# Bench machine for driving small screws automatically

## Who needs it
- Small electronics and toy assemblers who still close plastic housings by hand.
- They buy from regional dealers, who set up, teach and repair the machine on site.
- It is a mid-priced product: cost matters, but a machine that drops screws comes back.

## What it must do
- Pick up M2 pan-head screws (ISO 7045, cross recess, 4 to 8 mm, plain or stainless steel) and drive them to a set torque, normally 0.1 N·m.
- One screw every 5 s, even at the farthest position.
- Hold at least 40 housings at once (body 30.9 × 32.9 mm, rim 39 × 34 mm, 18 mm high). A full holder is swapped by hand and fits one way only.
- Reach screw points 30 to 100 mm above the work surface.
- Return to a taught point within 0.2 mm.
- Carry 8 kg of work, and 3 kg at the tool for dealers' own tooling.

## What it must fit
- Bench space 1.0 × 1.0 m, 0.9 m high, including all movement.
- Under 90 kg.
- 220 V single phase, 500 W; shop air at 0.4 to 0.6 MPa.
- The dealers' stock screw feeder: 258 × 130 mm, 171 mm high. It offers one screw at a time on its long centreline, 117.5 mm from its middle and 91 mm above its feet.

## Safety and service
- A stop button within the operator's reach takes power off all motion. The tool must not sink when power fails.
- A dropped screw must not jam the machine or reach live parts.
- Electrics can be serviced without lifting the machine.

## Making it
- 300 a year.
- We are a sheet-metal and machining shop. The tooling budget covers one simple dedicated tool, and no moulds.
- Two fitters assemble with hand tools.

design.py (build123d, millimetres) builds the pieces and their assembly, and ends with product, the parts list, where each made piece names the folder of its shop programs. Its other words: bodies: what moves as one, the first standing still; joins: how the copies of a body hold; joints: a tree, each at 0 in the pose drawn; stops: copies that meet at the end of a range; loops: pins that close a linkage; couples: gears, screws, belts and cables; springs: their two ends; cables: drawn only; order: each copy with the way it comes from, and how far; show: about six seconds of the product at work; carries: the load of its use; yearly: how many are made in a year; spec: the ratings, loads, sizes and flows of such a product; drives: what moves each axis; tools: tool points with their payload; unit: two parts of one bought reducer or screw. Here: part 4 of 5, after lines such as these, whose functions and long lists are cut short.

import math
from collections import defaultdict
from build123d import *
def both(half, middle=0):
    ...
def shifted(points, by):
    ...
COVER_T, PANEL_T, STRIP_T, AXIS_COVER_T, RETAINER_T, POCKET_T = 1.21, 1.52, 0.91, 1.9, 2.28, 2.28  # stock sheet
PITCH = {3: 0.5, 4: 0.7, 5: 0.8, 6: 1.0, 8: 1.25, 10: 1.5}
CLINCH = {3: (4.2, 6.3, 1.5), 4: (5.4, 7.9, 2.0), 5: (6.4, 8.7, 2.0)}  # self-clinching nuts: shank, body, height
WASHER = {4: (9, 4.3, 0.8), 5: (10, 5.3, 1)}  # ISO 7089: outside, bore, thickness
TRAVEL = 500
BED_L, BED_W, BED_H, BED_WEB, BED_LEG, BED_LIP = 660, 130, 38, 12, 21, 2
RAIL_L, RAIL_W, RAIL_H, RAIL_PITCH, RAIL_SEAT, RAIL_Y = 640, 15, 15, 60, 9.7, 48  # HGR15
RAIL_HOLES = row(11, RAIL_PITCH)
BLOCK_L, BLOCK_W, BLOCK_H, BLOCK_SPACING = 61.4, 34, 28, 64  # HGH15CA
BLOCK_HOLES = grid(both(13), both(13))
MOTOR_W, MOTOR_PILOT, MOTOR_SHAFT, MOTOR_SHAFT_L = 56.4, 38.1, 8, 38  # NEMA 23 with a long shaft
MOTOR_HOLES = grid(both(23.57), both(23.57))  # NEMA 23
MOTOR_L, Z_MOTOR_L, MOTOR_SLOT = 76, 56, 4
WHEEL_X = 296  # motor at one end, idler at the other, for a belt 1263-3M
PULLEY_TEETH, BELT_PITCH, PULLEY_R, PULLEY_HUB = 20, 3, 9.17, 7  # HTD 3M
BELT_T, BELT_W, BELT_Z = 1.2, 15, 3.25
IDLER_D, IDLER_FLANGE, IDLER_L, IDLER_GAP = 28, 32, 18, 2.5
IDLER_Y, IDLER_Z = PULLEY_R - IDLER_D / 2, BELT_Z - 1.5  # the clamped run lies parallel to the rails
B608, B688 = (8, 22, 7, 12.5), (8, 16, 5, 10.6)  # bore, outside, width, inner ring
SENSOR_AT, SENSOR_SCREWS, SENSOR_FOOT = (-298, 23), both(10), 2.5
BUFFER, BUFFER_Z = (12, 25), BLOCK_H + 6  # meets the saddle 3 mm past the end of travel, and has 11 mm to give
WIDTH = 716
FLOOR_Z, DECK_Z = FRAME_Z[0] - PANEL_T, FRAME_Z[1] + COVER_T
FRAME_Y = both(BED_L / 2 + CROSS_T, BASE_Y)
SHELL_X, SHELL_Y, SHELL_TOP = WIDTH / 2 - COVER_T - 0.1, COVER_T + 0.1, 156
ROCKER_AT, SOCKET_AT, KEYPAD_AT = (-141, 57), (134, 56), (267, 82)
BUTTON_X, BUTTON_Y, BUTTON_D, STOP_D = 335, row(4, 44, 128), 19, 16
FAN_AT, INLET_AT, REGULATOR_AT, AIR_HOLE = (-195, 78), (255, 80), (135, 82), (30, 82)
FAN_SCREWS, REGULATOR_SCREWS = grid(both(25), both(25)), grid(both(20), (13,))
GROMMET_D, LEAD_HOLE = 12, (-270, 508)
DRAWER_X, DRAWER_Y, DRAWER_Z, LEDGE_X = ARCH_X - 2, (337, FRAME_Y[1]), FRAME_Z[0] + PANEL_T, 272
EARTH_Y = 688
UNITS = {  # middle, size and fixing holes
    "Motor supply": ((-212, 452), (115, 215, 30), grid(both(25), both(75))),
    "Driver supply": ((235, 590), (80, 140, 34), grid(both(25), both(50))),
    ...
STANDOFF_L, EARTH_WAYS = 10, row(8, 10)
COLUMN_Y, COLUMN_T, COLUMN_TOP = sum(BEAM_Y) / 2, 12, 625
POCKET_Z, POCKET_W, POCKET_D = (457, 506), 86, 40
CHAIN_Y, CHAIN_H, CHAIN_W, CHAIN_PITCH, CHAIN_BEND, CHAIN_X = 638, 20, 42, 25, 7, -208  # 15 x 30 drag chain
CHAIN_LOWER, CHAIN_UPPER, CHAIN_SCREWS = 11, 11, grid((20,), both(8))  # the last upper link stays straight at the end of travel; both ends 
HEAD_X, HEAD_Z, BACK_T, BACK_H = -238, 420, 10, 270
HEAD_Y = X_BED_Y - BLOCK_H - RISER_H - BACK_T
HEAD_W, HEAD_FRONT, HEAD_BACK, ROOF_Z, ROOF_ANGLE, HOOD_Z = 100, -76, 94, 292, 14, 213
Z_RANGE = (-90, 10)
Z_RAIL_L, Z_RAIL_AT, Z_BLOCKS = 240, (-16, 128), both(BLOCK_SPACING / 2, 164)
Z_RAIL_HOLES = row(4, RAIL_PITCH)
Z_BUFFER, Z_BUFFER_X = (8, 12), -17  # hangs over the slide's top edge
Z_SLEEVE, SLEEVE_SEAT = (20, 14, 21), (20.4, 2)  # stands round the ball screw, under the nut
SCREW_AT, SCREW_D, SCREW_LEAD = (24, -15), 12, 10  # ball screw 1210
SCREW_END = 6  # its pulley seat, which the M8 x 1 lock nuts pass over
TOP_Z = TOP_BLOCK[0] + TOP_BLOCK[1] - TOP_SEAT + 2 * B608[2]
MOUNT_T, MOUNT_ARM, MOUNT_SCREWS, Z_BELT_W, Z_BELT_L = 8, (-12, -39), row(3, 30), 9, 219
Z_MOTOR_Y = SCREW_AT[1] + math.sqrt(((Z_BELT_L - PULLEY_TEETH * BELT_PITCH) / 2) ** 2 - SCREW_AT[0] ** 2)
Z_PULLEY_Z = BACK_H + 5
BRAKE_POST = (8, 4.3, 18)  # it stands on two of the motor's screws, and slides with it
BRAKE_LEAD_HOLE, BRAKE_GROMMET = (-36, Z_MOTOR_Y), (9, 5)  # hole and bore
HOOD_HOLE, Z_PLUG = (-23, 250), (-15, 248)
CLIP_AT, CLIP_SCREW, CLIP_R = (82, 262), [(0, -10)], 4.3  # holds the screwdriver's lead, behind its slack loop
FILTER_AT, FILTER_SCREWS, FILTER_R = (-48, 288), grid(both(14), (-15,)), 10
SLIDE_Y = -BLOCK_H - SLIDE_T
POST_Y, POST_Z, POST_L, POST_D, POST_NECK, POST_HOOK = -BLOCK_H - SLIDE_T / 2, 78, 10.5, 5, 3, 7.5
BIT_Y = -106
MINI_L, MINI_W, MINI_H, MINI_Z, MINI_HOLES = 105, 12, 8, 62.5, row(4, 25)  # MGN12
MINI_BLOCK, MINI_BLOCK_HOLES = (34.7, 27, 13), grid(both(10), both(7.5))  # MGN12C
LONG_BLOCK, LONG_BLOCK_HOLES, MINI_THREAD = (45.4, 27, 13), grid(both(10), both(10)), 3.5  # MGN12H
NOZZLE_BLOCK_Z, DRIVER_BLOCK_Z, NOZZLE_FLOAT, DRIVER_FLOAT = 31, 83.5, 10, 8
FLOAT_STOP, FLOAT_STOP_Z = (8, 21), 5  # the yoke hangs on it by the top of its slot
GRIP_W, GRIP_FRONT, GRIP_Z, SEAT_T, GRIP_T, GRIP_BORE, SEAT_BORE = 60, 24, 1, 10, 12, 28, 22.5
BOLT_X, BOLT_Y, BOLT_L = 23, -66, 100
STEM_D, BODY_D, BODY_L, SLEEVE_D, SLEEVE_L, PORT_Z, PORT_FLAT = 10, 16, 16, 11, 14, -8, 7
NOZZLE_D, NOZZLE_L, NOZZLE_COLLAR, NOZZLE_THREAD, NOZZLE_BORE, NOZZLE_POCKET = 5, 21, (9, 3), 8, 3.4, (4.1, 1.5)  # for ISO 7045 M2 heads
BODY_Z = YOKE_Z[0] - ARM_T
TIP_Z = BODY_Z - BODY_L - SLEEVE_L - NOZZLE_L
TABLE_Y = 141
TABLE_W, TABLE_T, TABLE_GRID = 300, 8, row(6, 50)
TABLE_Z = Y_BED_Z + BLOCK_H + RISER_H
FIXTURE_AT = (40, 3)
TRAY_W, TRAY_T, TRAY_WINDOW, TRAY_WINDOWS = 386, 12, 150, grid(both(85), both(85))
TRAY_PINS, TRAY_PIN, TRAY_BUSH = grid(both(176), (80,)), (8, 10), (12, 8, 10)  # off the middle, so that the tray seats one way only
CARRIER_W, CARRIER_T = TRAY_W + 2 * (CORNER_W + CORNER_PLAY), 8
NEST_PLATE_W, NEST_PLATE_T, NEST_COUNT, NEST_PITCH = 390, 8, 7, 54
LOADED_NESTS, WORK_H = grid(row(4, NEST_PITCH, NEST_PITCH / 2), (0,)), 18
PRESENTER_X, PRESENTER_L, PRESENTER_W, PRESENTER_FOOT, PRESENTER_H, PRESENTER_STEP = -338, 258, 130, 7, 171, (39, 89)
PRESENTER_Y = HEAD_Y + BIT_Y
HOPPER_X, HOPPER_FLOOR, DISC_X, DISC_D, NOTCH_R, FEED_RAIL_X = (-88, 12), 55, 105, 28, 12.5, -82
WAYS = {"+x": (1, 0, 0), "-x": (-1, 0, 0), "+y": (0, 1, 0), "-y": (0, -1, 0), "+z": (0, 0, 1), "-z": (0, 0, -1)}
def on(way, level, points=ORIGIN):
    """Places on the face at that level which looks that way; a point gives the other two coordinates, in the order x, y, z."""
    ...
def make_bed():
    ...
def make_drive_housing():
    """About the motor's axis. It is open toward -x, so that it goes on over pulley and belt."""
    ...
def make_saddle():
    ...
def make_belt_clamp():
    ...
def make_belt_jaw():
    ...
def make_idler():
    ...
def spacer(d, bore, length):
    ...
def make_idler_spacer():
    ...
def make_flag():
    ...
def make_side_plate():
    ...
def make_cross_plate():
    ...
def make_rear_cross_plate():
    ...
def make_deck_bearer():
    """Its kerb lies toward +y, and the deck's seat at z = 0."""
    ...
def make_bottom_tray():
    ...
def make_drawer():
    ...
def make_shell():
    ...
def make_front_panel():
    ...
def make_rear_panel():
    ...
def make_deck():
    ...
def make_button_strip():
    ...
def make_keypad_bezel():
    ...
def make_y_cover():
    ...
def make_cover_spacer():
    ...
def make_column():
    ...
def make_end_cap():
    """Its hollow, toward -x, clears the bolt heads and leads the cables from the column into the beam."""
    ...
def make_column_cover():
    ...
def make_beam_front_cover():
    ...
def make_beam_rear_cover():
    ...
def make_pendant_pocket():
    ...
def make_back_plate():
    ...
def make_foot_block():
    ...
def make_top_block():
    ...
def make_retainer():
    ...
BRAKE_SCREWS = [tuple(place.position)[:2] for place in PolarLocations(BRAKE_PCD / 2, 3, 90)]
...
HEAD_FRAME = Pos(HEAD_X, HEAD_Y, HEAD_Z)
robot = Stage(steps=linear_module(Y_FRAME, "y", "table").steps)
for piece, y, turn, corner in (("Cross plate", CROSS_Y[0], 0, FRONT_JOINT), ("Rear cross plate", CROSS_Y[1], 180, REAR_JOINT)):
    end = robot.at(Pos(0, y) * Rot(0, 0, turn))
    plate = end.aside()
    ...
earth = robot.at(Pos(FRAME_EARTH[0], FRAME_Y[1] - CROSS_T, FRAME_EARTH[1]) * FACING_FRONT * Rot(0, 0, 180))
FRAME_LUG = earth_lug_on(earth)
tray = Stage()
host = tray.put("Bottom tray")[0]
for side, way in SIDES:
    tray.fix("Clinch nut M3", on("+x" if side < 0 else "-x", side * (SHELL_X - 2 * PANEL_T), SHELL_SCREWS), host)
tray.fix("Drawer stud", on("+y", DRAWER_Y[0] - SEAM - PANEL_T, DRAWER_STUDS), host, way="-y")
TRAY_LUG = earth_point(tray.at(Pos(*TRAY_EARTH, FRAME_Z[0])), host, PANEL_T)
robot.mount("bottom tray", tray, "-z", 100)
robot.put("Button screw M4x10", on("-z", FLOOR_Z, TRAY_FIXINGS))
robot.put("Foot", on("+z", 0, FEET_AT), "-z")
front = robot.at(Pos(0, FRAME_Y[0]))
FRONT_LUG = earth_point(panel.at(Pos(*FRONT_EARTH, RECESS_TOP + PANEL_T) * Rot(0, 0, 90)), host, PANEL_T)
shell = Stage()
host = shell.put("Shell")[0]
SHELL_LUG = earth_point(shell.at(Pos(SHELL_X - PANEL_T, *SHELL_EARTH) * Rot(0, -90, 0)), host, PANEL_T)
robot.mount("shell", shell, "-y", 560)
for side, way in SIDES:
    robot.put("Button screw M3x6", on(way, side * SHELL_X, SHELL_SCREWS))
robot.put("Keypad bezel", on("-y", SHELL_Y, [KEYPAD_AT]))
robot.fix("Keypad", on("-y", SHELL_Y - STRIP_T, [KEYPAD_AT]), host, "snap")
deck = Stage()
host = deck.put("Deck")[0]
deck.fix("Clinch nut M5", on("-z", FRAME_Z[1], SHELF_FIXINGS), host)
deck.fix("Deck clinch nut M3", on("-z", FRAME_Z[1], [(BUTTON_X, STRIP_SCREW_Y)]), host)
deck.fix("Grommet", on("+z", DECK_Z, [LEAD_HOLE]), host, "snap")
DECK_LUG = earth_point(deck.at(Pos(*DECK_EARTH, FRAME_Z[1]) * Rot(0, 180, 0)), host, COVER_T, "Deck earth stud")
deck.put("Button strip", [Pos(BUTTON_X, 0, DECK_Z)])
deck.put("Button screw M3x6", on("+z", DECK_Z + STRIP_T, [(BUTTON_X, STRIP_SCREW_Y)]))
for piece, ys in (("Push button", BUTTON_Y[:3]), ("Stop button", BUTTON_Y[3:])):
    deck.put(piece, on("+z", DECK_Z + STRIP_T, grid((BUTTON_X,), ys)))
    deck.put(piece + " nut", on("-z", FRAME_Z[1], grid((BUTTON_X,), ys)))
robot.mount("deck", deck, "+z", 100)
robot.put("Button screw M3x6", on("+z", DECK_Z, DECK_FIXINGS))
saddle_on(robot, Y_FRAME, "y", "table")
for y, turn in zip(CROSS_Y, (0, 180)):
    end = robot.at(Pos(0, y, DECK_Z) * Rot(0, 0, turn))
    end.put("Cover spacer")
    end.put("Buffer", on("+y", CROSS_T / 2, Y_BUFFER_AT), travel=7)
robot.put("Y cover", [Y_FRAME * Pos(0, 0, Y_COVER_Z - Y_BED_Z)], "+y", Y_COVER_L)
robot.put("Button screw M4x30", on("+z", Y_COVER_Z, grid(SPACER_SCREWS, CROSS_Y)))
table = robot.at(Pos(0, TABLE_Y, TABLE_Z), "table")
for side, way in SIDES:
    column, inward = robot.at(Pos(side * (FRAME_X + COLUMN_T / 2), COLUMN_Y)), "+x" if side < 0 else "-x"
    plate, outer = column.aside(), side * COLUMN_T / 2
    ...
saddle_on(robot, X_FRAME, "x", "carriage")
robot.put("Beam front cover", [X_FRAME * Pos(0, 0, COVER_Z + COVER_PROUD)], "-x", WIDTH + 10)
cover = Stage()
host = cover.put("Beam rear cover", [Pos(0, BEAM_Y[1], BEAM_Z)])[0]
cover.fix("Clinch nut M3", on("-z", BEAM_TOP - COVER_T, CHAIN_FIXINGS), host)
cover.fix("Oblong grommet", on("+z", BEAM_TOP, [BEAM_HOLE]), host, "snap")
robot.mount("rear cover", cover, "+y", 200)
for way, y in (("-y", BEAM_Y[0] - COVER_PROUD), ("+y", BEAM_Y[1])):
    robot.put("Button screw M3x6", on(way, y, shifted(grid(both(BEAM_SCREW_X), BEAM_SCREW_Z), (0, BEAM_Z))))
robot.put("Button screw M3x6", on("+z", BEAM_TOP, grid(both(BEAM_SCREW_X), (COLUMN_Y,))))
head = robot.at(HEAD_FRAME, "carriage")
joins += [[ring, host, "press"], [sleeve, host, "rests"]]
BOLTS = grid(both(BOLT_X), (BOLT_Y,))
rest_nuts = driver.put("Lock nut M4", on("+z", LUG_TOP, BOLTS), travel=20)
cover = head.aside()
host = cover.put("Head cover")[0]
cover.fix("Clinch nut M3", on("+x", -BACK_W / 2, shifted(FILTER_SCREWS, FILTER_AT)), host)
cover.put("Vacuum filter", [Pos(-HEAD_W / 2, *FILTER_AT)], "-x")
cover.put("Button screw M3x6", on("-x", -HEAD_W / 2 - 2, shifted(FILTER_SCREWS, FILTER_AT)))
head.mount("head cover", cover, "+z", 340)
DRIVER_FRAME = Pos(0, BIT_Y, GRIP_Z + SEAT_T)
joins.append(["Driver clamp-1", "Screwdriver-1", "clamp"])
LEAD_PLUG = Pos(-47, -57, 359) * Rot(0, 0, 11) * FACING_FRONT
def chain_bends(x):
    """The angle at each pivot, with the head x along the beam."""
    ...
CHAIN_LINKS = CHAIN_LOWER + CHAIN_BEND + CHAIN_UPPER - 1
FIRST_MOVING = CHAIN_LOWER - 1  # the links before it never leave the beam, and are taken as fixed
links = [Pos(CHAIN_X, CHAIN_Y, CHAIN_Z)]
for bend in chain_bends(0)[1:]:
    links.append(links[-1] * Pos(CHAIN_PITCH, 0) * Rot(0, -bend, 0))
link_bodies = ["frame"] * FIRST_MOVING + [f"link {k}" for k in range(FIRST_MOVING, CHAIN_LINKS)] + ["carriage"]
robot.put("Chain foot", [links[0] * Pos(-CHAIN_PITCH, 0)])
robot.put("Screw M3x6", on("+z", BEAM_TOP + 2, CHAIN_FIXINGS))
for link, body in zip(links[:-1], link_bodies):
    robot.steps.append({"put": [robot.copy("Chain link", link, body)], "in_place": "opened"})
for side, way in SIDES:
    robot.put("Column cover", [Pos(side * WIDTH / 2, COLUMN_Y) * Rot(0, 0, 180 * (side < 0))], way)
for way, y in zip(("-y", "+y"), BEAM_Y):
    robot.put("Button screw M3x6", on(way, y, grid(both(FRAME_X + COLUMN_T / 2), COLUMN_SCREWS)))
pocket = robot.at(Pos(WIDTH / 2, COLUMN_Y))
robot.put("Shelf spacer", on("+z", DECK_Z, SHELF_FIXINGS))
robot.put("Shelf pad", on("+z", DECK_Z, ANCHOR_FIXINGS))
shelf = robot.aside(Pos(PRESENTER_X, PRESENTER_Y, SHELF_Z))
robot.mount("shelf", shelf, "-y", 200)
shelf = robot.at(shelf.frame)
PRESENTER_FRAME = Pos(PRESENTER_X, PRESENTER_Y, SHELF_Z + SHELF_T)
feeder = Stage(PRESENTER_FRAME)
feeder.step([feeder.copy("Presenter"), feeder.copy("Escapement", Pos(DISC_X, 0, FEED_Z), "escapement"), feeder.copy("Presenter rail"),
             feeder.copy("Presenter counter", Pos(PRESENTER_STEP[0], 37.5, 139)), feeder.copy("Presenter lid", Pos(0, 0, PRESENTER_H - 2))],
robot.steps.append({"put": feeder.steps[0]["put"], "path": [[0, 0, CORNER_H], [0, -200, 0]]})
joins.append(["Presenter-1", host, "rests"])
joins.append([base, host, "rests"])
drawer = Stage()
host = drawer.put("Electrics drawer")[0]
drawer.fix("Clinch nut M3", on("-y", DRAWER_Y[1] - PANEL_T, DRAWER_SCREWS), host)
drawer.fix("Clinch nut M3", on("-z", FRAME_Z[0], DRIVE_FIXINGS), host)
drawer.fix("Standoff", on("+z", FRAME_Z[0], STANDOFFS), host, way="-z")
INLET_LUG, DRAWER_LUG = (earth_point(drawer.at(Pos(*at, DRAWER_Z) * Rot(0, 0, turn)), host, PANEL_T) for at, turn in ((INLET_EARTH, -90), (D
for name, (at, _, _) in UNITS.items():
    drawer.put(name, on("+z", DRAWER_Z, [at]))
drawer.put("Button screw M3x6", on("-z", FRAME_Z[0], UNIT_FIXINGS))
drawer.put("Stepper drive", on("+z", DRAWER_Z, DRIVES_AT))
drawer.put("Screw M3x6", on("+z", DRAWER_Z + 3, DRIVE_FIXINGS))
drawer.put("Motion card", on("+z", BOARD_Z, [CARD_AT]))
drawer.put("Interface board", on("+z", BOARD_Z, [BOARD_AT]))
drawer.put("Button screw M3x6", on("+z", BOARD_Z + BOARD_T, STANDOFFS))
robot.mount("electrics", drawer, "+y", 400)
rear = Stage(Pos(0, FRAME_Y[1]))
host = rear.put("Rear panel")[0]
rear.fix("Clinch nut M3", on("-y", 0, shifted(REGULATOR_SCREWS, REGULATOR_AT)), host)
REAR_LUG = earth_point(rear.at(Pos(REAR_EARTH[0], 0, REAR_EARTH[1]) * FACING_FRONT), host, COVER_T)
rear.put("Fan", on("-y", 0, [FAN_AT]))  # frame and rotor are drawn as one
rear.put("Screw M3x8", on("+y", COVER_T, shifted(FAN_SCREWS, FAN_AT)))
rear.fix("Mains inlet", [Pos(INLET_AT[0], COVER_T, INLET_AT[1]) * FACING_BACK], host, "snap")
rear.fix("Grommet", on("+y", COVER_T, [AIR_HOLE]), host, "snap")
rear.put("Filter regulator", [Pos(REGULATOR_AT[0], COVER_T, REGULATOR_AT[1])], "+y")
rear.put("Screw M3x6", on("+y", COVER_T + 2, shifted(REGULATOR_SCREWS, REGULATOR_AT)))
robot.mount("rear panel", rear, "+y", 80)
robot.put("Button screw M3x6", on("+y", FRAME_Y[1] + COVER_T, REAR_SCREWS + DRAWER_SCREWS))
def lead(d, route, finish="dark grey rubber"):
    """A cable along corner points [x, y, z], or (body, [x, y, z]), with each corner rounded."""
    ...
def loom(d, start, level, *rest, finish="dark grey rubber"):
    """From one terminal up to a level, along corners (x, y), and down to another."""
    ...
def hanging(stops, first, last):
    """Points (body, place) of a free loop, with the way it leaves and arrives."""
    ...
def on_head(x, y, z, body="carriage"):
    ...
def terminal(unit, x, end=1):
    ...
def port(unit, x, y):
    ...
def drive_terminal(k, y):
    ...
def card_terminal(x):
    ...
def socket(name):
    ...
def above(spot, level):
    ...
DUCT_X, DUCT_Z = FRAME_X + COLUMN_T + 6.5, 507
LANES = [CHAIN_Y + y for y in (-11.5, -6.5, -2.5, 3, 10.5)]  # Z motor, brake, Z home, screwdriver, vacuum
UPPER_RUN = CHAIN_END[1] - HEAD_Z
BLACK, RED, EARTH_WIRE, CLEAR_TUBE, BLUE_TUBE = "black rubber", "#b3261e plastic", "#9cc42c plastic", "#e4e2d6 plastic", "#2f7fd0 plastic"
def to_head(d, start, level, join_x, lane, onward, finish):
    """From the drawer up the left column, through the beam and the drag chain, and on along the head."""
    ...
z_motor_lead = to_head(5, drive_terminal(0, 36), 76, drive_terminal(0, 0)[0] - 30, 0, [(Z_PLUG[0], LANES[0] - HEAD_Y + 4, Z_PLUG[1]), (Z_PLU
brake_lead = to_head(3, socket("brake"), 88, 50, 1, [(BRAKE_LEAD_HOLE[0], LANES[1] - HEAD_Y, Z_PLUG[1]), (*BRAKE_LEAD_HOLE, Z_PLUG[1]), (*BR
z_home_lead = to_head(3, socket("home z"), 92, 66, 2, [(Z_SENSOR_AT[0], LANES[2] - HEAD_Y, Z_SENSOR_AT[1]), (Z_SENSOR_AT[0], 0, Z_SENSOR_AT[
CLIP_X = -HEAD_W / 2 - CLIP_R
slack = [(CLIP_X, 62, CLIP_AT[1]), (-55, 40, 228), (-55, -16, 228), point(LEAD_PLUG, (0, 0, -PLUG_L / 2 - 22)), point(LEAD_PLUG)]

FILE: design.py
driver_lead = to_head(6, terminal("Driver supply", -24), 83, 160, 3, [(CLIP_X, LANES[3] - HEAD_Y, CLIP_AT[1]), *slack], BLACK)
driver_tail = {"d": 6, "finish": BLACK, "through": [[*on_head(*point(LEAD_PLUG, (0, 0, z))), heading(LEAD_PLUG, (0, 0, 1))] for z in (0, PLUG_L / 2)]
               + [["driver", point(HEAD_FRAME * DRIVER_FRAME, BOOT_END), [0.2, 0, -0.98]]]}
FILTER_X = -HEAD_W / 2 - FILTER_R - 1
vacuum_line = to_head(6, port("Ejector", 0, LANES[4] - UNITS["Ejector"][0][1]), 83, -110, 4, [(-68, 70, UPPER_RUN - 8), (FILTER_X, 25, FILTER_AT[1]), (FILTER_X, FILTER_AT[0] + FILTER_L / 2, FILTER_AT[1])], CLEAR_TUBE)
nozzle_tube = {"d": 6, "finish": CLEAR_TUBE, "through": hanging([
    on_head(FILTER_X, FILTER_AT[0] - FILTER_L / 2, FILTER_AT[1]), on_head(-56, -108, 287), on_head(-30, -138, 282), on_head(6, -154, 270), on_head(40, -162, 222), on_head(27, -162, 168, "nozzle"),
    on_head(-6, -156, 106, "nozzle"), on_head(-23, -146, 45, "nozzle"), on_head(-25, -136, -8, "nozzle"), on_head(ELBOW[0] - PORT_FLAT, BIT_Y, BODY_Z + PORT_Z + ELBOW[1], "nozzle")], (0, -1, 0), (0, 0, -1))}

INLET, ROCKER = (INLET_AT[0], FRAME_Y[1] + COVER_T - 25, INLET_AT[1]), (ROCKER_AT[0], FRAME_Y[0] - PANEL_T + 21, ROCKER_AT[1])
MOTOR_PLUG_AT = (WHEEL_X - MOTOR_W / 2 - 6, 0, -BED_WEB - MOTOR_L + 12)
X_PLUG, Y_PLUG = point(X_FRAME, MOTOR_PLUG_AT), point(Y_FRAME, MOTOR_PLUG_AT)
X_HOME, Y_HOME = point(X_FRAME, (*SENSOR_AT, 0)), point(Y_FRAME, (*SENSOR_AT, 0))
PLUG_Y, PENDANT_X, KEYPAD_BACK = FRAME_Y[0] - PANEL_T - 12, WIDTH / 2 + POCKET_D / 2, SHELL_Y - STRIP_T + 20
X_HOME_LANE, X_MOTOR_LANE, AIR_Y = LANES[0] - 5, 611, FRAME_Y[1] + COVER_T + 22


def over_drawer(d, route, level, end, finish="dark grey rubber"):
    """From the front of the base back over the drawer, and down onto a terminal of its rear row."""
    return lead(d, [*route, (end[0], DRAWER_Y[0] - 40, level), above(end, level), end], finish)


def button_lead(y, name):
    end, under = socket(name), DECK_Z + STRIP_T - BUTTON_DEPTH
    return lead(3, [(BUTTON_X, y, under), (BUTTON_X, y, under - 11), (end[0], y, under - 11), above(end, under - 11), end])


def earth_lead(way, level, *onward):
    """From a terminal of the earth bar up to a level, and on through these points."""
    start = port("Earth bar", EARTH_WAYS[way], 0)
    return lead(3, [start, above(start, level), *onward], EARTH_WIRE)


def fan_lead(shift, finish):
    (x, y, z), level = socket("fan"), 65 + shift
    return lead(1.6, [(FAN_AT[0] + 29, FRAME_Y[1] - FAN_T, level), (FAN_AT[0] + 29, 680, level), (47, 680, level), (47, y, level), (x - shift, y, level), (x - shift, y, z)], finish)


# Supply rails:
#   220 V AC, 3 A: fused inlet -> rocker switch -> driver supply, logic supply and motor supply.
#   Earth: inlet -> a stud of its own on the bare drawer; a second stud -> earth bar -> frame, tray, shell, deck, front and rear panel, and the supplies, whose mains leads have three cores.
#   24 V, 4.5 A (logic supply): interface board -> motion card, keypad, pendant, three home sensors, vacuum switch, valve, fan, the stop circuit, and through a relay on the board the presenter.
#   48 V, 7.3 A (motor supply) -> power relay -> regeneration clamp and three stepper drives; X and Y motors 3 A a phase (4.2 A peak), Z motor 2.8 A (3.9 A peak), on 4 x 0.75 mm2;
#     step and direction from the card. The clamp holds the rail under 53 V while an axis brakes.
#   32 V, 2 A (driver supply) -> power relay -> the screwdriver, with run and clutch signals to the interface board.
# The stop button's closed contact feeds the relay's coil, the drives' enable inputs and the Z brake. Pressed, it disables the drives, parts the 48 V and the 32 V behind the
# supplies' capacitors and lets the brake close; one opening contact lays the clamp's resistor across the drives' rail, which brakes X and Y. The other tells the card that the
# relay has dropped: without it the card refuses to run. The reset button pulls the relay in again, and the card lifts the brake once the Z motor holds.
# The presenter's relay has its coil in parallel with the power relay's, so the presenter stops and comes back with it. Like the board's other parts it is not drawn.
# There are no encoders. The balance spring pulls 5 to 23 N and its initial tension against the 21 N of Z, and the brake holds 200 N.
# On the interface board only leads with the same pin-out have the same plug: series or number of poles keep all others apart.
# Each lead is drawn as one strand, without its cores, plugs, ties and service loop
cables = [
    # mains
    lead(6, [INLET, (INLET[0], 675, INLET[2]), (290, 630, 104), (290, 300, 104), (290, 240, ROCKER[2] + 5), (290, 150, ROCKER[2] + 5), (ROCKER[0] + 5, 150, ROCKER[2] + 5), (ROCKER[0] + 5, ROCKER[1], ROCKER[2] + 5)], BLACK),
    over_drawer(6, [(ROCKER[0] - 5, ROCKER[1], ROCKER[2] - 5), (ROCKER[0] - 5, 170, ROCKER[2] - 5), (245, 170, ROCKER[2] - 5), (245, 240, ROCKER[2] - 5)], 100, terminal("Driver supply", 10), BLACK),
    loom(6, terminal("Driver supply", 22), 74, terminal("Logic supply", 35), finish=BLACK),
    loom(6, terminal("Logic supply", 22), 70, (244, 410), (-257, 410), terminal("Motor supply", -45), finish=BLACK),
    # earth
    lead(3, [(INLET[0] - 10, INLET[1], INLET[2] - 10), above(INLET_LUG, INLET[2] - 10), INLET_LUG], EARTH_WIRE),
    earth_lead(7, 52, above(DRAWER_LUG, 52), DRAWER_LUG),
    earth_lead(6, 60, (terminal("Driver supply", -2)[0], 680, 60), above(terminal("Driver supply", -2), 60), terminal("Driver supply", -2)),
    earth_lead(5, REAR_LUG[2], (REAR_LUG[0], EARTH_Y, REAR_LUG[2]), REAR_LUG),
    earth_lead(4, 112, (300, 560, 112), (300, 250, 112), (300, 215, SHELL_LUG[2]), (300, *SHELL_LUG[1:]), SHELL_LUG),
    earth_lead(3, 108, (TRAY_LUG[0], 620, 108), above(TRAY_LUG, 108), TRAY_LUG),
    earth_lead(2, FRAME_LUG[2], FRAME_LUG),
    earth_lead(1, 108, (95, 250, 108), (95, 190, 88.5), (95, 130, 88.5), (FRONT_LUG[0], 130, 88.5), (FRONT_LUG[0], 90, 100), above(FRONT_LUG, 100), FRONT_LUG),
    earth_lead(0, DECK_LUG[2]),
    # 48 V, 32 V and the stop circuit
    loom(4.5, terminal("Motor supply", 45), 66, (-167, 468), terminal("Power relay", -12, -1), finish=RED),
    *[loom(4.5, terminal("Power relay", 7 * k - 14), 83, drive_terminal(k, -10), finish=RED) for k in range(3)],
    loom(4.5, terminal("Power relay", 13), 64, terminal("Regeneration clamp", 0), finish=RED),
    loom(4, terminal("Driver supply", -14), 76, (221, 425), (-120, 425), terminal("Power relay", 0, -1), finish=RED),
    loom(3, socket("relay"), 70, (176, 590), (176, 440), (-108, 440), terminal("Power relay", 12, -1)),
    loom(3, socket("enable"), 70, (60, 578), (-18, 578), drive_terminal(2, -22)),
    *[loom(3, drive_terminal(k + 1, -27), 65, drive_terminal(k, -22)) for k in range(2)],
    # 24 V and signals
    loom(4, terminal("Logic supply", -35), 64, socket("supply"), finish=RED),
    loom(6, socket("card"), 76, card_terminal(0)),
    *[loom(4, card_terminal(-30 - 15 * k), 76 - 4 * k, drive_terminal(k, -39)) for k in range(3)],
    *[button_lead(y, name) for y, name in zip(BUTTON_Y, ("start", "pause", "reset", "stop"))],
    over_drawer(4, [(KEYPAD_AT[0] - 10, KEYPAD_BACK, KEYPAD_AT[1]), (KEYPAD_AT[0] - 10, 70, KEYPAD_AT[1]), (145, 190, KEYPAD_AT[1])], 102, card_terminal(55)),
    over_drawer(3, [(KEYPAD_AT[0], KEYPAD_BACK, KEYPAD_AT[1]), (KEYPAD_AT[0], 80, KEYPAD_AT[1]), (167, 190, KEYPAD_AT[1])], 102, socket("keypad"), RED),
    over_drawer(4, [(SOCKET_AT[0], FRAME_Y[0] - PANEL_T + 16, SOCKET_AT[1]), (SOCKET_AT[0], 70, SOCKET_AT[1]), (125, 130, KEYPAD_AT[1])], 102, card_terminal(35)),
    lead(5, [(PENDANT_X, COLUMN_Y, POCKET_Z[1] - 128), (PENDANT_X, COLUMN_Y, 362), (WIDTH / 2 + 4, COLUMN_Y + 8, 325), (WIDTH / 2 + 4, COLUMN_Y + 8, 4), (-200, COLUMN_Y + 8, 4),
             (-200, 540, 4), (SOCKET_AT[0], 540, 4), (SOCKET_AT[0], PLUG_Y, 4), (SOCKET_AT[0], PLUG_Y, SOCKET_AT[1] - 28)], BLACK),  # its slack lies under the base
    loom(3, socket("driver"), 66, terminal("Driver supply", -33)),
    loom(3, socket("valve"), 70, (socket("valve")[0], 677), (30, 677), port("Valve", 0, 28)),
    loom(3, socket("vacuum"), 74, (socket("vacuum")[0], 682), (-5, 682), port("Ejector", 0, 35)),
    fan_lead(-1.2, RED),
    fan_lead(1.2, BLACK),
    lead(5, [(LEAD_HOLE[0], PRESENTER_Y + PRESENTER_W / 2, 205), (*LEAD_HOLE, 205), (*LEAD_HOLE, 108), (-150, 594, 90), above(socket("presenter"), 90), socket("presenter")], BLACK),
    # axes
    lead(5, [drive_terminal(1, 36), above(drive_terminal(1, 36), 100), (drive_terminal(1, 0)[0], 320, 100), (-60, 240, 74), (0, 180, 74), (0, 145, 74), (0, 124, Y_PLUG[2]), Y_PLUG], BLACK),
    lead(5, [drive_terminal(2, 36), above(drive_terminal(2, 36), 74), (-22, 634, 74), (-22, X_MOTOR_LANE, 90), (DUCT_X, X_MOTOR_LANE, 90), (DUCT_X, LANES[0], DUCT_Z), (225, LANES[0], DUCT_Z), (225, *X_PLUG[1:]), X_PLUG], BLACK),
    z_motor_lead,
    brake_lead,
    lead(3, [Y_HOME, above(Y_HOME, 90), (socket("home y")[0], 680, 90), above(socket("home y"), 90), socket("home y")]),
    lead(3, [X_HOME, (X_HOME[0], X_HOME_LANE, X_HOME[2]), (X_HOME[0], X_HOME_LANE, DUCT_Z), (-DUCT_X, X_HOME_LANE, DUCT_Z), (-DUCT_X, X_HOME_LANE, 90), (socket("home x")[0], X_HOME_LANE, 90),
             above(socket("home x"), 90), socket("home x")]),
    z_home_lead,
    driver_lead,
    driver_tail,
    # air, 0.4 to 0.6 MPa: filter regulator -> valve -> ejector with vacuum switch -> filter on the head -> nozzle
    lead(6, [(REGULATOR_AT[0] - 26, AIR_Y, AIR_HOLE[1]), (AIR_HOLE[0], AIR_Y, AIR_HOLE[1]), (AIR_HOLE[0], 690, AIR_HOLE[1]), above(port("Valve", 0, 0), 76), port("Valve", 0, 0)], BLUE_TUBE),
    loom(6, port("Valve", 0, -28), 81, port("Ejector", 0, -5), finish=BLUE_TUBE),
    vacuum_line,
    nozzle_tube,
]


# ================================================================ assembly
def copies(name, shape):
    return [place * shape for place in places[name]]


if __name__ == "__main__":
    assembly = Compound(children=[
        *copies("Axis bed", make_bed()),  # Axis bed
        *copies("Drive housing", make_drive_housing()),  # Drive housing
        *copies("Idler spacer", make_idler_spacer()),  # Idler spacer
        *copies("Idler", make_idler()),  # Idler
        *copies("Belt clamp", make_belt_clamp()),  # Belt clamp
        *copies("Belt jaw", make_belt_jaw()),  # Belt jaw
        *copies("Cross plate", make_cross_plate()),  # Cross plate
        *copies("Rear cross plate", make_rear_cross_plate()),  # Rear cross plate
        *copies("Side plate", make_side_plate()),  # Side plate
        *copies("Deck bearer", make_deck_bearer()),  # Deck bearer
        *copies("Bottom tray", make_bottom_tray()),  # Bottom tray
        *copies("Electrics drawer", make_drawer()),  # Electrics drawer
        *copies("Interface board", make_interface_board()),  # Interface board
        *copies("Front panel", make_front_panel()),  # Front panel
        *copies("Rear panel", make_rear_panel()),  # Rear panel
        *copies("Shell", make_shell()),  # Shell
        *copies("Keypad bezel", make_keypad_bezel()),  # Keypad bezel
        *copies("Deck", make_deck()),  # Deck
        *copies("Button strip", make_button_strip()),  # Button strip
        *copies("Saddle", make_saddle()),  # Saddle
        *copies("Flag", make_flag()),  # Flag
        *copies("Cover spacer", make_cover_spacer()),  # Cover spacer
        *copies("Y cover", make_y_cover()),  # Y cover
        *copies("Table", make_table()),  # Table
        *copies("Column", make_column()),  # Column
        *copies("End cap", make_end_cap()),  # End cap
        *copies("Column cover", make_column_cover()),  # Column cover
        *copies("Beam front cover", make_beam_front_cover()),  # Beam front cover
        *copies("Beam rear cover", make_beam_rear_cover()),  # Beam rear cover
        *copies("Back plate", make_back_plate()),  # Back plate
        *copies("Nut bracket", make_nut_bracket()),  # Nut bracket
        *copies("Foot block", make_foot_block()),  # Foot block
        *copies("Top block", make_top_block()),  # Top block
        *copies("Bearing retainer", make_retainer()),  # Bearing retainer
        *copies("Slide", make_slide()),  # Slide
        *copies("Spring lug", make_spring_lug()),  # Spring lug
        *copies("Yoke", make_yoke()),  # Yoke
        *copies("Nozzle spring", make_nozzle_spring()),  # Nozzle spring
        *copies("Driver plate", make_driver_plate()),  # Driver plate
        *copies("Float spring", make_float_spring()),  # Float spring
        *copies("Driver clamp", make_driver_clamp()),  # Driver clamp
        *copies("Driver seat", make_driver_seat()),  # Driver seat
        *copies("Nozzle arm", make_nozzle_arm()),  # Nozzle arm
        *copies("Vacuum body", make_vacuum_body()),  # Vacuum body
        *copies("Seal bush", make_seal_bush()),  # Seal bush
        *copies("Nozzle", make_nozzle()),  # Nozzle
        *copies("Motor mount", make_motor_mount()),  # Motor mount
        *copies("Brake plate", make_brake_plate()),  # Brake plate
        *copies("Balance spring", make_balance_spring()),  # Balance spring
        *copies("Head cover", make_head_cover()),  # Head cover

        *copies("Hood", make_hood()),  # Hood
        *copies("Chain bracket", make_chain_bracket()),  # Chain bracket
        *copies("Pendant pocket", make_pendant_pocket()),  # Pendant pocket
        *copies("Shelf spacer", make_shelf_spacer()),  # Shelf spacer
        *copies("Shelf pad", make_shelf_pad()),  # Shelf pad
        *copies("Shelf", make_shelf()),  # Shelf
        *copies("Presenter corner", make_corner_block()),  # Presenter corner
        *copies("Carrier", make_carrier()),  # Carrier
        *copies("Fixture corner", make_corner_block()),  # Fixture corner
        *copies("Tray base", make_tray_base()),  # Tray base
        *copies("Nest plate", make_nest_plate()),  # Nest plate
        *copies("Rail", profile_rail(RAIL_L, RAIL_W, RAIL_H, RAIL_HOLES, 4, RAIL_SEAT)),  # Rail
        *copies("Stepper motor", stepper(MOTOR_L, (0, 12 - MOTOR_L))),  # Stepper motor
        *copies("Stepper rotor", stepper_rotor(MOTOR_L, 16)),  # Stepper rotor
        *copies("Pulley", pulley(BELT_W)),  # Pulley
        *copies("Bearing 608 inner ring", inner_ring(B608)),  # Bearing 608 inner ring
        *copies("Bearing 608 outer ring", outer_ring(B608)),  # Bearing 608 outer ring
        *copies("Belt", belt((WHEEL_X, 0), PULLEY_R, (-WHEEL_X, IDLER_Y), IDLER_D / 2, BELT_W)),  # Belt
        *copies("Home sensor", home_sensor()),  # Home sensor
        *copies("Rail block", rail_block((BLOCK_L, BLOCK_W, BLOCK_H), (RAIL_W, RAIL_H), 4.3, BLOCK_HOLES, 4, 5)),  # Rail block
        *copies("Earth lug", earth_lug()),  # Earth lug
        *copies("Toothed washer", toothed_washer()),  # Toothed washer
        *copies("Drawer stud", pin(4, (0, 12))),  # Drawer stud
        *copies("Motor supply", tray_unit("Motor supply")),  # Motor supply
        *copies("Driver supply", tray_unit("Driver supply")),  # Driver supply
        *copies("Logic supply", tray_unit("Logic supply")),  # Logic supply
        *copies("Power relay", tray_unit("Power relay", (-1, 1))),  # Power relay
        *copies("Regeneration clamp", tray_unit("Regeneration clamp")),  # Regeneration clamp
        *copies("Valve", tray_unit("Valve", ())),  # Valve
        *copies("Ejector", tray_unit("Ejector", ())),  # Ejector
        *copies("Earth bar", earth_bar()),  # Earth bar
        *copies("Stepper drive", stepper_drive()),  # Stepper drive
        *copies("Motion card", motion_card()),  # Motion card
        *copies("Foot", levelling_foot()),  # Foot
        *copies("Mains switch", rocker_switch()),  # Mains switch
        *copies("Pendant socket", pendant_socket()),  # Pendant socket
        *copies("Fan", fan()),  # Fan
        *copies("Mains inlet", mains_inlet()),  # Mains inlet
        *copies("Grommet", grommet()),  # Grommet
        *copies("Brake grommet", grommet(*BRAKE_GROMMET, MOUNT_T)),  # Brake grommet
        *copies("Filter regulator", filter_regulator()),  # Filter regulator
        *copies("Keypad", keypad()),  # Keypad
        *copies("Pendant plug", pendant_plug()),  # Pendant plug
        *copies("Push button", push_button()),  # Push button
        *copies("Push button nut", nut(BUTTON_D, 22, 3)),  # Push button nut
        *copies("Stop button", stop_button()),  # Stop button
        *copies("Stop button nut", nut(STOP_D, 19, 3)),  # Stop button nut
        *copies("Buffer", stud_part(*BUFFER)),  # Buffer
        *copies("Oblong grommet", oblong_grommet()),  # Oblong grommet
        *copies("Z rail", profile_rail(Z_RAIL_L, RAIL_W, RAIL_H, Z_RAIL_HOLES, 4, RAIL_SEAT)),  # Z rail
        *copies("Ball screw", ball_screw()),  # Ball screw
        *copies("Ball nut", ball_nut()),  # Ball nut
        *copies("Stop sleeve", spacer(*Z_SLEEVE)),  # Stop sleeve
        *copies("Bearing 688 inner ring", inner_ring(B688)),  # Bearing 688 inner ring
        *copies("Bearing 688 outer ring", outer_ring(B688)),  # Bearing 688 outer ring
        *copies("Z pulley", pulley(Z_BELT_W)),  # Z pulley
        *copies("Screw pulley", pulley(Z_BELT_W, SCREW_END)),  # Screw pulley
        *copies("Float stop", stud_part(*FLOAT_STOP)),  # Float stop
        *copies("Spring post", stud_part(POST_D, POST_L, POST_HOOK)),  # Spring post
        *copies("Float rail", profile_rail(MINI_L, MINI_W, MINI_H, MINI_HOLES, 3, 3.5)),  # Float rail
        *copies("Nozzle block", rail_block(MINI_BLOCK, (MINI_W, MINI_H), 3, MINI_HOLES_ALONG, 3, MINI_THREAD)),  # Nozzle block
        *copies("Driver block", rail_block(LONG_BLOCK, (MINI_W, MINI_H), 3, LONG_BLOCK_HOLES, 3, MINI_THREAD)),  # Driver block
        *copies("Preload bolt", cap_screw(4, BOLT_L)),  # Preload bolt
        *copies("Elbow fitting", elbow_fitting()),  # Elbow fitting
        *copies("Z buffer", stud_part(*Z_BUFFER)),  # Z buffer
        *copies("Z motor", stepper(Z_MOTOR_L, (Z_PLUG[0], Z_PLUG[1] - BACK_H))),  # Z motor
        *copies("Z rotor", stepper_rotor(Z_MOTOR_L, MOTOR_SHAFT_L)),  # Z rotor
        *copies("Z brake", brake()),  # Z brake
        *copies("Brake disc", brake_disc()),  # Brake disc
        *copies("Brake post", spacer(*BRAKE_POST)),  # Brake post
        *copies("Z belt", belt(SCREW_AT, PULLEY_R, (0, Z_MOTOR_Y), PULLEY_R, Z_BELT_W)),  # Z belt
        *copies("Vacuum filter", vacuum_filter()),  # Vacuum filter
        *copies("Cable clip", cable_clip()),  # Cable clip
        *copies("Tie mount", tie_mount()),  # Tie mount
        *copies("Lead plug", lead_plug()),  # Lead plug
        *copies("Screwdriver", screwdriver()),  # Screwdriver
        *copies("Driver spindle", driver_spindle()),  # Driver spindle
        *copies("Bit", driver_bit()),  # Bit
        *copies("Chain foot", chain_end(chain_pins, CHAIN_PITCH, -1)),  # Chain foot
        *copies("Chain head", chain_end(chain_eyes, 0, 1)),  # Chain head
        *copies("Chain link", chain_link()),  # Chain link
        *copies("Pendant", pendant()),  # Pendant
        *copies("Presenter", presenter_case()),  # Presenter
        *copies("Escapement", escapement()),  # Escapement
        *copies("Presenter rail", presenter_rail()),  # Presenter rail
        *copies("Presenter counter", presenter_counter()),  # Presenter counter
        *copies("Presenter lid", presenter_lid()),  # Presenter lid
        *copies("Round pin", tray_pin()),  # Round pin
        *copies("Diamond pin", tray_pin(diamond=True)),  # Diamond pin
        *copies("Tray bush", spacer(*TRAY_BUSH)),  # Tray bush
        *copies("Workpiece", workpiece()),  # Workpiece
        *copies("Button screw M3x6", button_screw(3, 6)),  # Button screw M3x6
        *copies("Button screw M4x10", button_screw(4, 10)),  # Button screw M4x10
        *copies("Button screw M4x30", button_screw(4, 30)),  # Button screw M4x30
        *copies("Clinch nut M3", clinch_nut(3)),  # Clinch nut M3
        *copies("Clinch nut M5", clinch_nut(5)),  # Clinch nut M5
        *copies("Deck clinch nut M3", clinch_nut(3)),  # Deck clinch nut M3
        *copies("Deck earth stud", pin(4, (0, 12))),  # Deck earth stud
        *copies("Dowel 3x10", pin(3, (0, 10))),  # Dowel 3x10
        *copies("Dowel 3x24", pin(3, (0, 24))),  # Dowel 3x24
        *copies("Dowel 6x16", pin(6, (0, 16))),  # Dowel 6x16
        *copies("Dowel 6x20", pin(6, (0, 20))),  # Dowel 6x20
        *copies("Dowel 6x24", pin(6, (0, 24))),  # Dowel 6x24
        *copies("Earth stud", pin(4, (0, 12))),  # Earth stud
        *copies("Lock nut M4", nut(4, 7, 5)),  # Lock nut M4
        *copies("Lock nut M8x1", nut(8, 13, 4)),  # Lock nut M8x1
        *copies("Nut M4", nut(4, 7, 3.2)),  # Nut M4
        *copies("Screw M3x14", cap_screw(3, 14)),  # Screw M3x14
        *copies("Screw M3x16", cap_screw(3, 16)),  # Screw M3x16
        *copies("Screw M3x6", cap_screw(3, 6)),  # Screw M3x6
        *copies("Screw M3x8", cap_screw(3, 8)),  # Screw M3x8
        *copies("Screw M4x10", cap_screw(4, 10)),  # Screw M4x10
        *copies("Screw M4x12", cap_screw(4, 12)),  # Screw M4x12
        *copies("Screw M4x16", cap_screw(4, 16)),  # Screw M4x16
        *copies("Screw M4x20", cap_screw(4, 20)),  # Screw M4x20
        *copies("Screw M4x25", cap_screw(4, 25)),  # Screw M4x25
        *copies("Screw M4x30", cap_screw(4, 30)),  # Screw M4x30
        *copies("Screw M4x35", cap_screw(4, 35)),  # Screw M4x35
        *copies("Screw M5x10", cap_screw(5, 10)),  # Screw M5x10
        *copies("Screw M5x12", cap_screw(5, 12)),  # Screw M5x12
        *copies("Screw M5x20", cap_screw(5, 20)),  # Screw M5x20
        *copies("Screw M6x20", cap_screw(6, 20)),  # Screw M6x20
        *copies("Screw M8x25", cap_screw(8, 25)),  # Screw M8x25
        *copies("Screw M8x30", cap_screw(8, 30)),  # Screw M8x30
        *copies("Set screw M3x5", pin(3, (-5, 0))),  # Set screw M3x5
        *copies("Set screw M4x4", pin(4, (-4, 0))),  # Set screw M4x4
        *copies("Set screw M4x5", pin(4, (-5, 0))),  # Set screw M4x5
        *copies("Standoff", spacer(CLINCH[3][0], 3, STANDOFF_L)),  # Standoff
        *copies("Washer M4", spacer(*WASHER[4])),  # Washer M4
        *copies("Washer M5", spacer(*WASHER[5])),  # Washer M5
    ])


# ================================================================ the product
def made(name, material, finish, folder=None, **more):
    return {name: {"folder": folder or name.lower().replace(" ", "_"), "material": material, "finish": finish, **more}}


def bought(name, what, material, finish, grams=None, threads=None, **more):
    return {name: {"bought": what, "material": material, "finish": finish, **({"grams": grams} if grams else {}), **({"threads": threads} if threads else {}), **more}}


def threads(spots, d, depth, male=False, pitch=None):
    return [{"male": male, "d": d, "pitch": pitch or PITCH[d], "from": point(spot), "to": point(spot, (0, 0, -depth))} for spot in spots]


ALUMINIUM, STEEL, LAMINATE = "aluminium 6061-T6", "steel DC01", "phenolic laminate"
WHITE, GOLD, BARE, ORANGE = "#f2f2f0 paint", "#d39a4e anodised", "aluminium", "#d8620c plastic"
GUIDE, MINI_GUIDE, CHAIN = "HGH15CA linear guide, rail cut to length", "MGN12 miniature linear guide with a C and an H block", "drag chain 15 x 30, R 48, with end brackets and tie combs"
MOTOR = "stepper motor NEMA 23 x 76, shaft 8 x 38, flange tapped M4, 2.2 N m, 3 A, 48 V"
Z_MOTOR_NAME = "stepper motor NEMA 23 x 56, shaft 8 x 38, flange tapped M4, 1.2 N m, 2.8 A, 48 V"
BRAKE = "spring-applied holding brake 24 V 5 W, 0.32 N m, bore 8 with flat"
BALL_SCREW, FEEDER = "ball screw 1210 with flanged nut and machined ends", "rotary screw presenter for M2 screws, with stepper motor, 24 V 10 W"
DRIVER = "electric screwdriver: brushless motor 32 V 50 W, planetary gear and shut-off clutch, 0.03 to 0.35 N m, 1000 rpm"
STUD = threads(on("+z", 0), 4, 6, male=True)

pieces = {
    **made("Axis bed", "aluminium 6063-T6", BARE),
    **{k: v for name in ("Saddle", "Belt clamp", "Belt jaw", "Idler", "Side plate", "Cross plate", "Deck bearer", "Cover spacer", "Table", "Shelf", "Shelf spacer", "Shelf pad",
                         "Back plate", "Foot block", "Top block", "Motor mount", "Nut bracket", "Drive housing", "Rear cross plate") for k, v in made(name, ALUMINIUM, BARE).items()},
    **made("Slide", ALUMINIUM, "black anodised"),
    **made("Spring lug", ALUMINIUM, "black anodised"),
    **{k: v for name in ("Column", "Yoke", "Nozzle arm", "Driver plate", "Driver clamp") for k, v in made(name, ALUMINIUM, GOLD).items()},
    **made("Driver seat", ALUMINIUM, GOLD, threads=threads(on("+z", SEAT_T, shifted(BOLTS, (0, -BIT_Y))), 4, SEAT_T)),
    **made("End cap", ALUMINIUM, WHITE),
    **{k: v for name in ("Shell", "Bottom tray", "Rear panel", "Y cover", "Column cover", "Beam front cover", "Beam rear cover", "Head cover", "Hood") for k, v in made(name, STEEL, WHITE).items()},
    **made("Deck", "stainless steel 304", "stainless steel"),
    **made("Front panel", STEEL, "#0b2358 paint"),
    **made("Button strip", STEEL, "#3d8fd1 paint"),
    **made("Keypad bezel", STEEL, "#b8862c paint"),
    **made("Pendant pocket", STEEL, "#d4d4d2 paint"),
    **made("Chain bracket", STEEL, "black paint"),
    **made("Flag", STEEL, "zinc steel"),
    **made("Bearing retainer", STEEL, "zinc steel"),
    **made("Brake plate", STEEL, "zinc steel"),
    **made("Electrics drawer", "galvanised steel DX51D", "zinc steel"),
    **made("Seal bush", "acetal (POM)", "white plastic"),
    **made("Idler spacer", "brass C360", "brass"),
    **made("Vacuum body", "brass C360", "brass", threads=threads(on("-z", -BODY_L - SLEEVE_L), 6, NOZZLE_THREAD + 2)),
    **made("Nozzle", "stainless steel 420", "stainless steel", threads=threads(on("+z", NOZZLE_THREAD), 6, NOZZLE_THREAD - 2, male=True)),
    **{k: v for name in ("Balance spring", "Float spring", "Nozzle spring") for k, v in made(name, "spring steel", "blackened steel").items()},
    **made("Carrier", LAMINATE, "#b8480c plastic"),
    **made("Tray base", LAMINATE, "#b8480c plastic"),
    **made("Nest plate", LAMINATE, ORANGE),
    **made("Fixture corner", LAMINATE, ORANGE, "corner_block"),
    **made("Presenter corner", LAMINATE, "#9c3a1e plastic", "corner_block"),
    **made("Interface board", "FR4", "green plastic"),
    **bought("Rail", GUIDE, "steel", "steel", 930),
    **bought("Z rail", GUIDE, "steel", "steel", 350),
    **bought("Rail block", GUIDE, "steel", "steel", 180, threads(on("+z", BLOCK_H, BLOCK_HOLES), 4, 5)),
    **bought("Float rail", MINI_GUIDE, "steel", "steel", 68),
    **bought("Nozzle block", MINI_GUIDE, "steel", "steel", 34, threads(on("+z", MINI_BLOCK[2], MINI_HOLES_ALONG), 3, MINI_THREAD)),
    **bought("Driver block", MINI_GUIDE, "steel", "steel", 54, threads(on("+z", LONG_BLOCK[2], LONG_BLOCK_HOLES), 3, MINI_THREAD)),
    **bought("Stepper motor", MOTOR, "steel", "black paint", 750, threads(on("+z", 0, MOTOR_HOLES), 4, 8)),
    **bought("Stepper rotor", MOTOR, "steel", "steel", 300),
    **bought("Z motor", Z_MOTOR_NAME, "steel", "black paint", 500, threads(on("+z", 0, MOTOR_HOLES), 4, 8)),
    **bought("Z rotor", Z_MOTOR_NAME, "steel", "steel", 200),
    **bought("Pulley", "timing pulley HTD 3M, 20 teeth, for 15 mm belt, bore 8", "aluminium", BARE, 12, threads(SET_SCREWS, 4, 4)),
    **bought("Z pulley", "timing pulley HTD 3M, 20 teeth, for 9 mm belt, bore 8", "aluminium", BARE, 9, threads(SET_SCREWS, 4, 4)),
    **bought("Screw pulley", "timing pulley HTD 3M, 20 teeth, for 9 mm belt, bore 6", "aluminium", BARE, 10, threads(SET_SCREWS, 4, 5)),
    **bought("Z brake", BRAKE, "steel", "blackened steel", 110, threads(on("-z", 0, BRAKE_SCREWS), 3, 5)),
    **bought("Brake disc", BRAKE, "steel", "steel", 12),
    **bought("Brake post", "round spacer 8 x 18 for M4", "aluminium", BARE),
    **bought("Belt", "timing belt HTD 1263-3M-15", "rubber", BLACK, 40),
    **bought("Z belt", "timing belt HTD 219-3M-9", "rubber", BLACK, 4),
    **bought("Ball screw", BALL_SCREW, "steel", "steel", 200, threads(on("+z", Z_PULLEY_Z - SCREW_Z[0]), 8, Z_PULLEY_Z - TOP_Z, male=True, pitch=1)),
    **bought("Ball nut", BALL_SCREW, "steel", "steel", 140),
    **{f"Bearing {size} {ring} ring": {"bought": f"BEARING {size}"} for size in (608, 688) for ring in ("inner", "outer")},
    **bought("Home sensor", "slotted optical sensor 24 V, NPN", "plastic", "black plastic", 3),
    **bought("Buffer", "urethane buffer 12 x 25 on an M4 stud", "TPU", "#c8a23c plastic", 5, STUD),
    **bought("Z buffer", "urethane buffer 8 x 12 on an M4 stud", "TPU", "#c8a23c plastic", 2, STUD),
    **bought("Float stop", "stop pin 8 x 21 with urethane sleeve, on an M4 stud", "steel", "#c8a23c plastic", 6, STUD),
    **bought("Round pin", "hardened locating pin 8 g6 with tapered nose, shank 6", "steel", "steel"),
    **bought("Diamond pin", "hardened diamond locating pin 8 g6 with tapered nose, shank 6", "steel", "steel"),
    **bought("Tray bush", "hardened bush DIN 179, 8 x 12 x 10", "steel", "steel"),
    **bought("Stop sleeve", "urethane tube 20 x 14, cut 21 long", "TPU", "#c8a23c plastic", 4),
    **bought("Spring post", "spring post 5 with groove, M4", "steel", "zinc steel", None, STUD),
    **bought("Foot", "levelling foot 50 mm, M10, with lock nut and rubber pad", "steel", "#3a3a30 plastic", 70, threads(on("+z", FLOOR_Z + 18), 10, 18, male=True)),
    **bought("Chain link", CHAIN, "PA6", "black plastic", 6),
    **bought("Chain foot", CHAIN, "PA6", "black plastic", 7),
    **bought("Chain head", CHAIN, "PA6", "black plastic", 7),
    **bought("Screwdriver", DRIVER, "plastic", "#161616 plastic", 340),
    **bought("Driver spindle", DRIVER, "steel", "blackened steel", 180),
    **bought("Bit", "screwdriver bit PH0, 4 mm half-moon shank x 120", "steel", "steel"),
    **bought("Elbow fitting", "push-in elbow M5 for 6 mm tube", "plastic", "#1f3fae plastic", 6, threads(on("+x", 3.5), 5, 3.5, male=True)),
    **bought("Vacuum filter", "in-line vacuum filter for 6 mm tube, with bracket", "plastic", "white plastic", 15),
    **bought("Presenter", FEEDER, "steel", "#c3c5aa paint", 2800),
    **bought("Presenter lid", FEEDER, "plastic", "#eeeee8 plastic", 30),
    **bought("Presenter rail", FEEDER, "steel", "steel", 300),
    **bought("Presenter counter", FEEDER, "plastic", "#39465a plastic", 3),
    **bought("Escapement", FEEDER, "steel", "steel", 40),
    **bought("Pendant", "teach pendant 24 V with 320 x 240 display", "plastic", "#161616 plastic", 450),
    **bought("Pendant plug", "D-sub 15 plug with angled hood", "plastic", "black plastic", 22),
    **bought("Pendant socket", "D-sub 15 panel socket, snap-in", "plastic", "black plastic", 9),
    **bought("Keypad", "panel keypad 24 V with three-digit display, snap-in", "plastic", "#6f7a5a plastic", 70),
    **bought("Mains switch", "lit rocker switch KCD4, two poles, 250 V 16 A", "plastic", "#e01810 plastic", 16),
    **bought("Mains inlet", "IEC C14 inlet 250 V 10 A with 5 A time-lag fuse, snap-in", "plastic", "black plastic", 22),
    **bought("Push button", "push button 19 mm, 24 V 2 A, with nut", "stainless steel", "stainless steel", 25, threads(on("+z", 0), BUTTON_D, 18, male=True, pitch=1)),
    **bought("Push button nut", "panel nut M19 x 1", "brass", "steel", None, threads(on("+z", 3), BUTTON_D, 3, pitch=1)),
    **bought("Stop button", "emergency stop button 16 mm, latching, closed contact 24 V 3 A", "plastic", "#d81414 plastic", 22, threads(on("+z", 0), STOP_D, 18, male=True, pitch=1)),
    **bought("Stop button nut", "panel nut M16 x 1", "brass", "steel", None, threads(on("+z", 3), STOP_D, 3, pitch=1)),
    **bought("Grommet", "cable grommet 7 x 12", "rubber", BLACK),
    **bought("Brake grommet", "cable grommet 5 x 9 for a wall of 8", "rubber", BLACK),
    **bought("Oblong grommet", "oblong cable grommet 26 x 42", "rubber", BLACK),
    **bought("Cable clip", "P-clip for a 6 mm cable", "PA6", "white plastic"),
    **bought("Earth bar", "earth terminal bar, eight ways", "brass", "brass", 78, threads(on("-z", 0, UNITS["Earth bar"][2]), 3, 6)),
    **bought("Earth lug", "ring terminal M4 for the earth wire", "brass", "brass"),
    **bought("Toothed washer", "serrated lock washer DIN 6798 A 4.3", "steel", "zinc steel"),
    **bought("Tie mount", "self-adhesive cable tie mount 28 x 28", "PA6", "white plastic"),
    **bought("Lead plug", "in-line plug and socket, six poles, keyed, 60 V 4 A", "plastic", "#161616 plastic", 12),
    **bought("Fan", "fan 60 x 25, 24 V 2 W", "plastic", "black plastic", 55, threads(on("-z", 0, FAN_SCREWS), 3, FAN_T)),
    **bought("Filter regulator", "air filter regulator with water separator and gauge, 0.05 to 0.7 MPa", "aluminium", "#2a2a2e paint", 130),
    **{k: v for name, what, material, finish, grams in (
        ("Motor supply", "power supply 220 V to 48 V 7.3 A 350 W, enclosed, with terminal cover", "aluminium", BARE, 760),
        ("Logic supply", "power supply 220 V to 24 V 4.5 A 100 W, enclosed, with terminal cover", "aluminium", BARE, 340),
        ("Driver supply", "screwdriver power supply 220 V to 32 V 2 A with signal port and terminal cover", "steel", "#303034 paint", 400),
        ("Power relay", "contactor, 24 V 3 W coil, force-guided contacts for 60 V DC 10 A: three closing, two opening", "plastic", "#c9b98a plastic", 225),
        ("Regeneration clamp", "regeneration clamp 53 V with braking resistor 10 ohm 50 W and dump terminal", "aluminium", BARE, 120),
        ("Valve", "solenoid valve 3/2, 24 V 2.5 W, 6 mm push-in ports", "aluminium", "#8a8f96 paint", 80),
        ("Ejector", "vacuum ejector with silencer and vacuum switch 24 V", "plastic", "#d8d8d0 plastic", 70))
       for k, v in bought(name, what, material, finish, grams, threads(on("-z", 0, UNITS[name][2]), 3, 6)).items()},
    **bought("Stepper drive", "stepper drive 20 to 80 V with 24 V enable input, set to 4.2 A peak for X and Y, to 3.9 A peak for Z, and to run only while that input is fed", "aluminium", "#202024 paint", 270),
    **bought("Motion card", "three-axis motion control card 24 V 5 W", "FR4", "#1d6b3a plastic", 110),
    **bought("Workpiece", "customer's plastic housing", "plastic", "#e4e2c0 plastic", 10, prop=True),
    **{name: {"bought": "ISO4762 " + name.split()[-1]} for name in places if name.startswith("Screw M")},
    **{name: {"bought": "ISO7380 " + name.split()[-1], "finish": "zinc steel"} for name in places if name.startswith("Button screw M")},
    **{name: {"bought": "ISO4026 " + name.split()[-1]} for name in places if name.startswith("Set screw M")},
    **{name: {"bought": "ISO2338 " + name.split()[-1]} for name in places if name.startswith("Dowel")},
    **{name: {"bought": "ISO7089 " + name.split()[-1]} for name in places if name.startswith("Washer")},
    "Clinch nut M3": {"bought": "CLINCH M3"},
    # what is clinched into the stainless deck is of hardened stainless steel, sold for sheet up to 90 HRB
    **bought("Clinch nut M5", "CLINCH M5", "stainless steel 420", "stainless steel"),
    **bought("Deck clinch nut M3", "CLINCH M3", "stainless steel 420", "stainless steel"),
    **bought("Deck earth stud", "STUD M4x12", "stainless steel 420", "stainless steel"),
    **bought("Preload bolt", f"socket head screw M4 x {BOLT_L}, threaded all the way", "steel", "blackened steel", None, threads(on("+z", 0), 4, BOLT_L, male=True)),
    "Standoff": {"bought": f"STANDOFF M3x{STANDOFF_L}"},
    "Earth stud": {"bought": "STUD M4x12"},
    "Drawer stud": {"bought": "STUD M4x12"},
    "Nut M4": {"bought": "ISO4032 M4"},
    "Lock nut M4": {"bought": "ISO10511 M4"},
    "Lock nut M8x1": {"bought": "ISO4035 M8x1"},
}


def joint(name, kind, parent, child, place, axis, span=None, **more):
    return {"name": name, "type": kind, "on": parent, "moves": child, "at": point(place), "axis": heading(place, WAYS[axis]), **({"range": list(span)} if span else {}), **more}


def traverse(start, end, seconds, **others):
    roll = 2 * CHAIN_PITCH
    marks = sorted({end, *[x for x in range(0, TRAVEL, roll) if min(start, end) < x < max(start, end)]}, reverse=end < start)
    led = [k for k in range(FIRST_MOVING, CHAIN_LINKS - 3) if k != CHAIN_LOWER + CHAIN_BEND - 1]
    return [{"move": {"x": x, **{f"chain {k}": round(chain_bends(x)[k] - chain_bends(0)[k], 3) for k in led},
                      **{name: a + (b - a) * (x - start) / (end - start) for name, (a, b) in others.items()}},
             "seconds": round(seconds * abs((x - before) / (end - start)), 3), "steady": True} for before, x in zip([start, *marks], marks)]


BIT_FRAME = HEAD_FRAME * Pos(0, BIT_Y, TIP_Z)

joints = [
    joint("x", "slide", "frame", "carriage", X_FRAME * Pos(STATIONS["x"], 0, RAIL_H), "+x", both(TRAVEL / 2, -STATIONS["x"])),
    joint("y", "slide", "frame", "table", Y_FRAME * Pos(STATIONS["y"], 0, RAIL_H), "-x", both(TRAVEL / 2, STATIONS["y"])),
    joint("z", "slide", "carriage", "slide", HEAD_FRAME * Pos(Z_RAIL_AT[0], -RAIL_H, sum(Z_BLOCKS) / 2), "+z", Z_RANGE, after=traverse(0, 100, 1)[-1]["move"]),  # clear of the presenter
    joint("driver float", "slide", "slide", "driver", HEAD_FRAME * Pos(0, SLIDE_Y - MINI_H, DRIVER_BLOCK_Z), "+z", (0, DRIVER_FLOAT)),
    joint("nozzle float", "slide", "slide", "nozzle", HEAD_FRAME * Pos(0, SLIDE_Y - MINI_H, NOZZLE_BLOCK_Z), "+z", (0, NOZZLE_FLOAT)),
    joint("spindle", "hinge", "driver", "spindle", HEAD_FRAME * DRIVER_FRAME, "-z"),
    joint("escapement", "hinge", "frame", "escapement", PRESENTER_FRAME * Pos(DISC_X, 0, FEED_Z), "+z"),
    *[joint(f"{axis} rotor", "hinge", "frame", f"{axis} rotor", frame * Pos(WHEEL_X, 0), "+z") for axis, frame in (("x", X_FRAME), ("y", Y_FRAME))],
    *[joint(f"{axis} idler", "hinge", "frame", f"{axis} idler", frame * Pos(-WHEEL_X, IDLER_Y, BELT_Z), "+z") for axis, frame in (("x", X_FRAME), ("y", Y_FRAME))],
    joint("z screw", "hinge", "carriage", "z screw", HEAD_FRAME * Pos(*SCREW_AT, TOP_Z), "+z"),
    joint("z rotor", "hinge", "carriage", "z rotor", HEAD_FRAME * Pos(0, Z_MOTOR_Y, BACK_H), "+z"),
    *[joint(f"chain {k}", "hinge", link_bodies[k - 1], link_bodies[k], links[k], "-y", (-3 * (k >= CHAIN_LINKS - 3) - chain_bends(0)[k], 30 - chain_bends(0)[k]), limp=True)
      for k in range(FIRST_MOVING, CHAIN_LINKS)],
]

PICK_X = PRESENTER_X + DISC_X + NOTCH_R - HEAD_X
PICK_Z = point(PRESENTER_FRAME)[2] + FEED_Z + 0.5 - HEAD_Z - TIP_Z
NEST_X = [FIXTURE_AT[0] + x - HEAD_X for x, _ in LOADED_NESTS]
NEST_Y = PRESENTER_Y - TABLE_Y - FIXTURE_AT[1]
WORK_Z = TABLE_Z + TABLE_T + CARRIER_T + TRAY_T + NEST_PLATE_T + WORK_H - 0.5 - HEAD_Z - TIP_Z
show = traverse(0, PICK_X, 0.5, y=(0, NEST_Y))
for k in range(3):
    last = k == 2
    show += [
        {"move": {"z": PICK_Z, "spindle": 1440 * k + 180}, "seconds": 0.2},
        {"move": {"z": 0}, "seconds": 0.2},
        *traverse(PICK_X, NEST_X[k], 0.5, escapement=(90 * k, 90 * k + 90)),
        {"move": {"z": WORK_Z}, "seconds": 0.25},
        {"move": {"z": WORK_Z - 2, "nozzle float": 4, "driver float": 2, "spindle": 1440 * (k + 1)}, "seconds": 0.3},
        {"move": {"z": 0, "nozzle float": 0, "driver float": 0}, "seconds": 0.25},
        *traverse(NEST_X[k], 0 if last else PICK_X, 0.5, **({"y": (NEST_Y, 0)} if last else {})),
    ]

product = {
    "name": "Bench screw-driving robot",
    "yearly": 300,
    "pieces": pieces,
    "bodies": dict(bodies),
    "joins": joins,
    "joints": joints,
    "loops": [{"between": [link_bodies[-2], "carriage"], "at": point(links[-1]), "axis": [0, 1, 0]}],
    "stops": [
        {"joint": "driver float", "at": 0, "between": [rest_nuts[0], "Spring lug-1"]},
        {"joint": "driver float", "at": DRIVER_FLOAT, "between": ["Driver clamp-1", "Spring lug-1"]},
        {"joint": "nozzle float", "at": 0, "between": ["Yoke-1", "Float stop-1"]},
        {"joint": "nozzle float", "at": NOZZLE_FLOAT, "between": ["Yoke-1", "Driver plate-1"]},
    ],
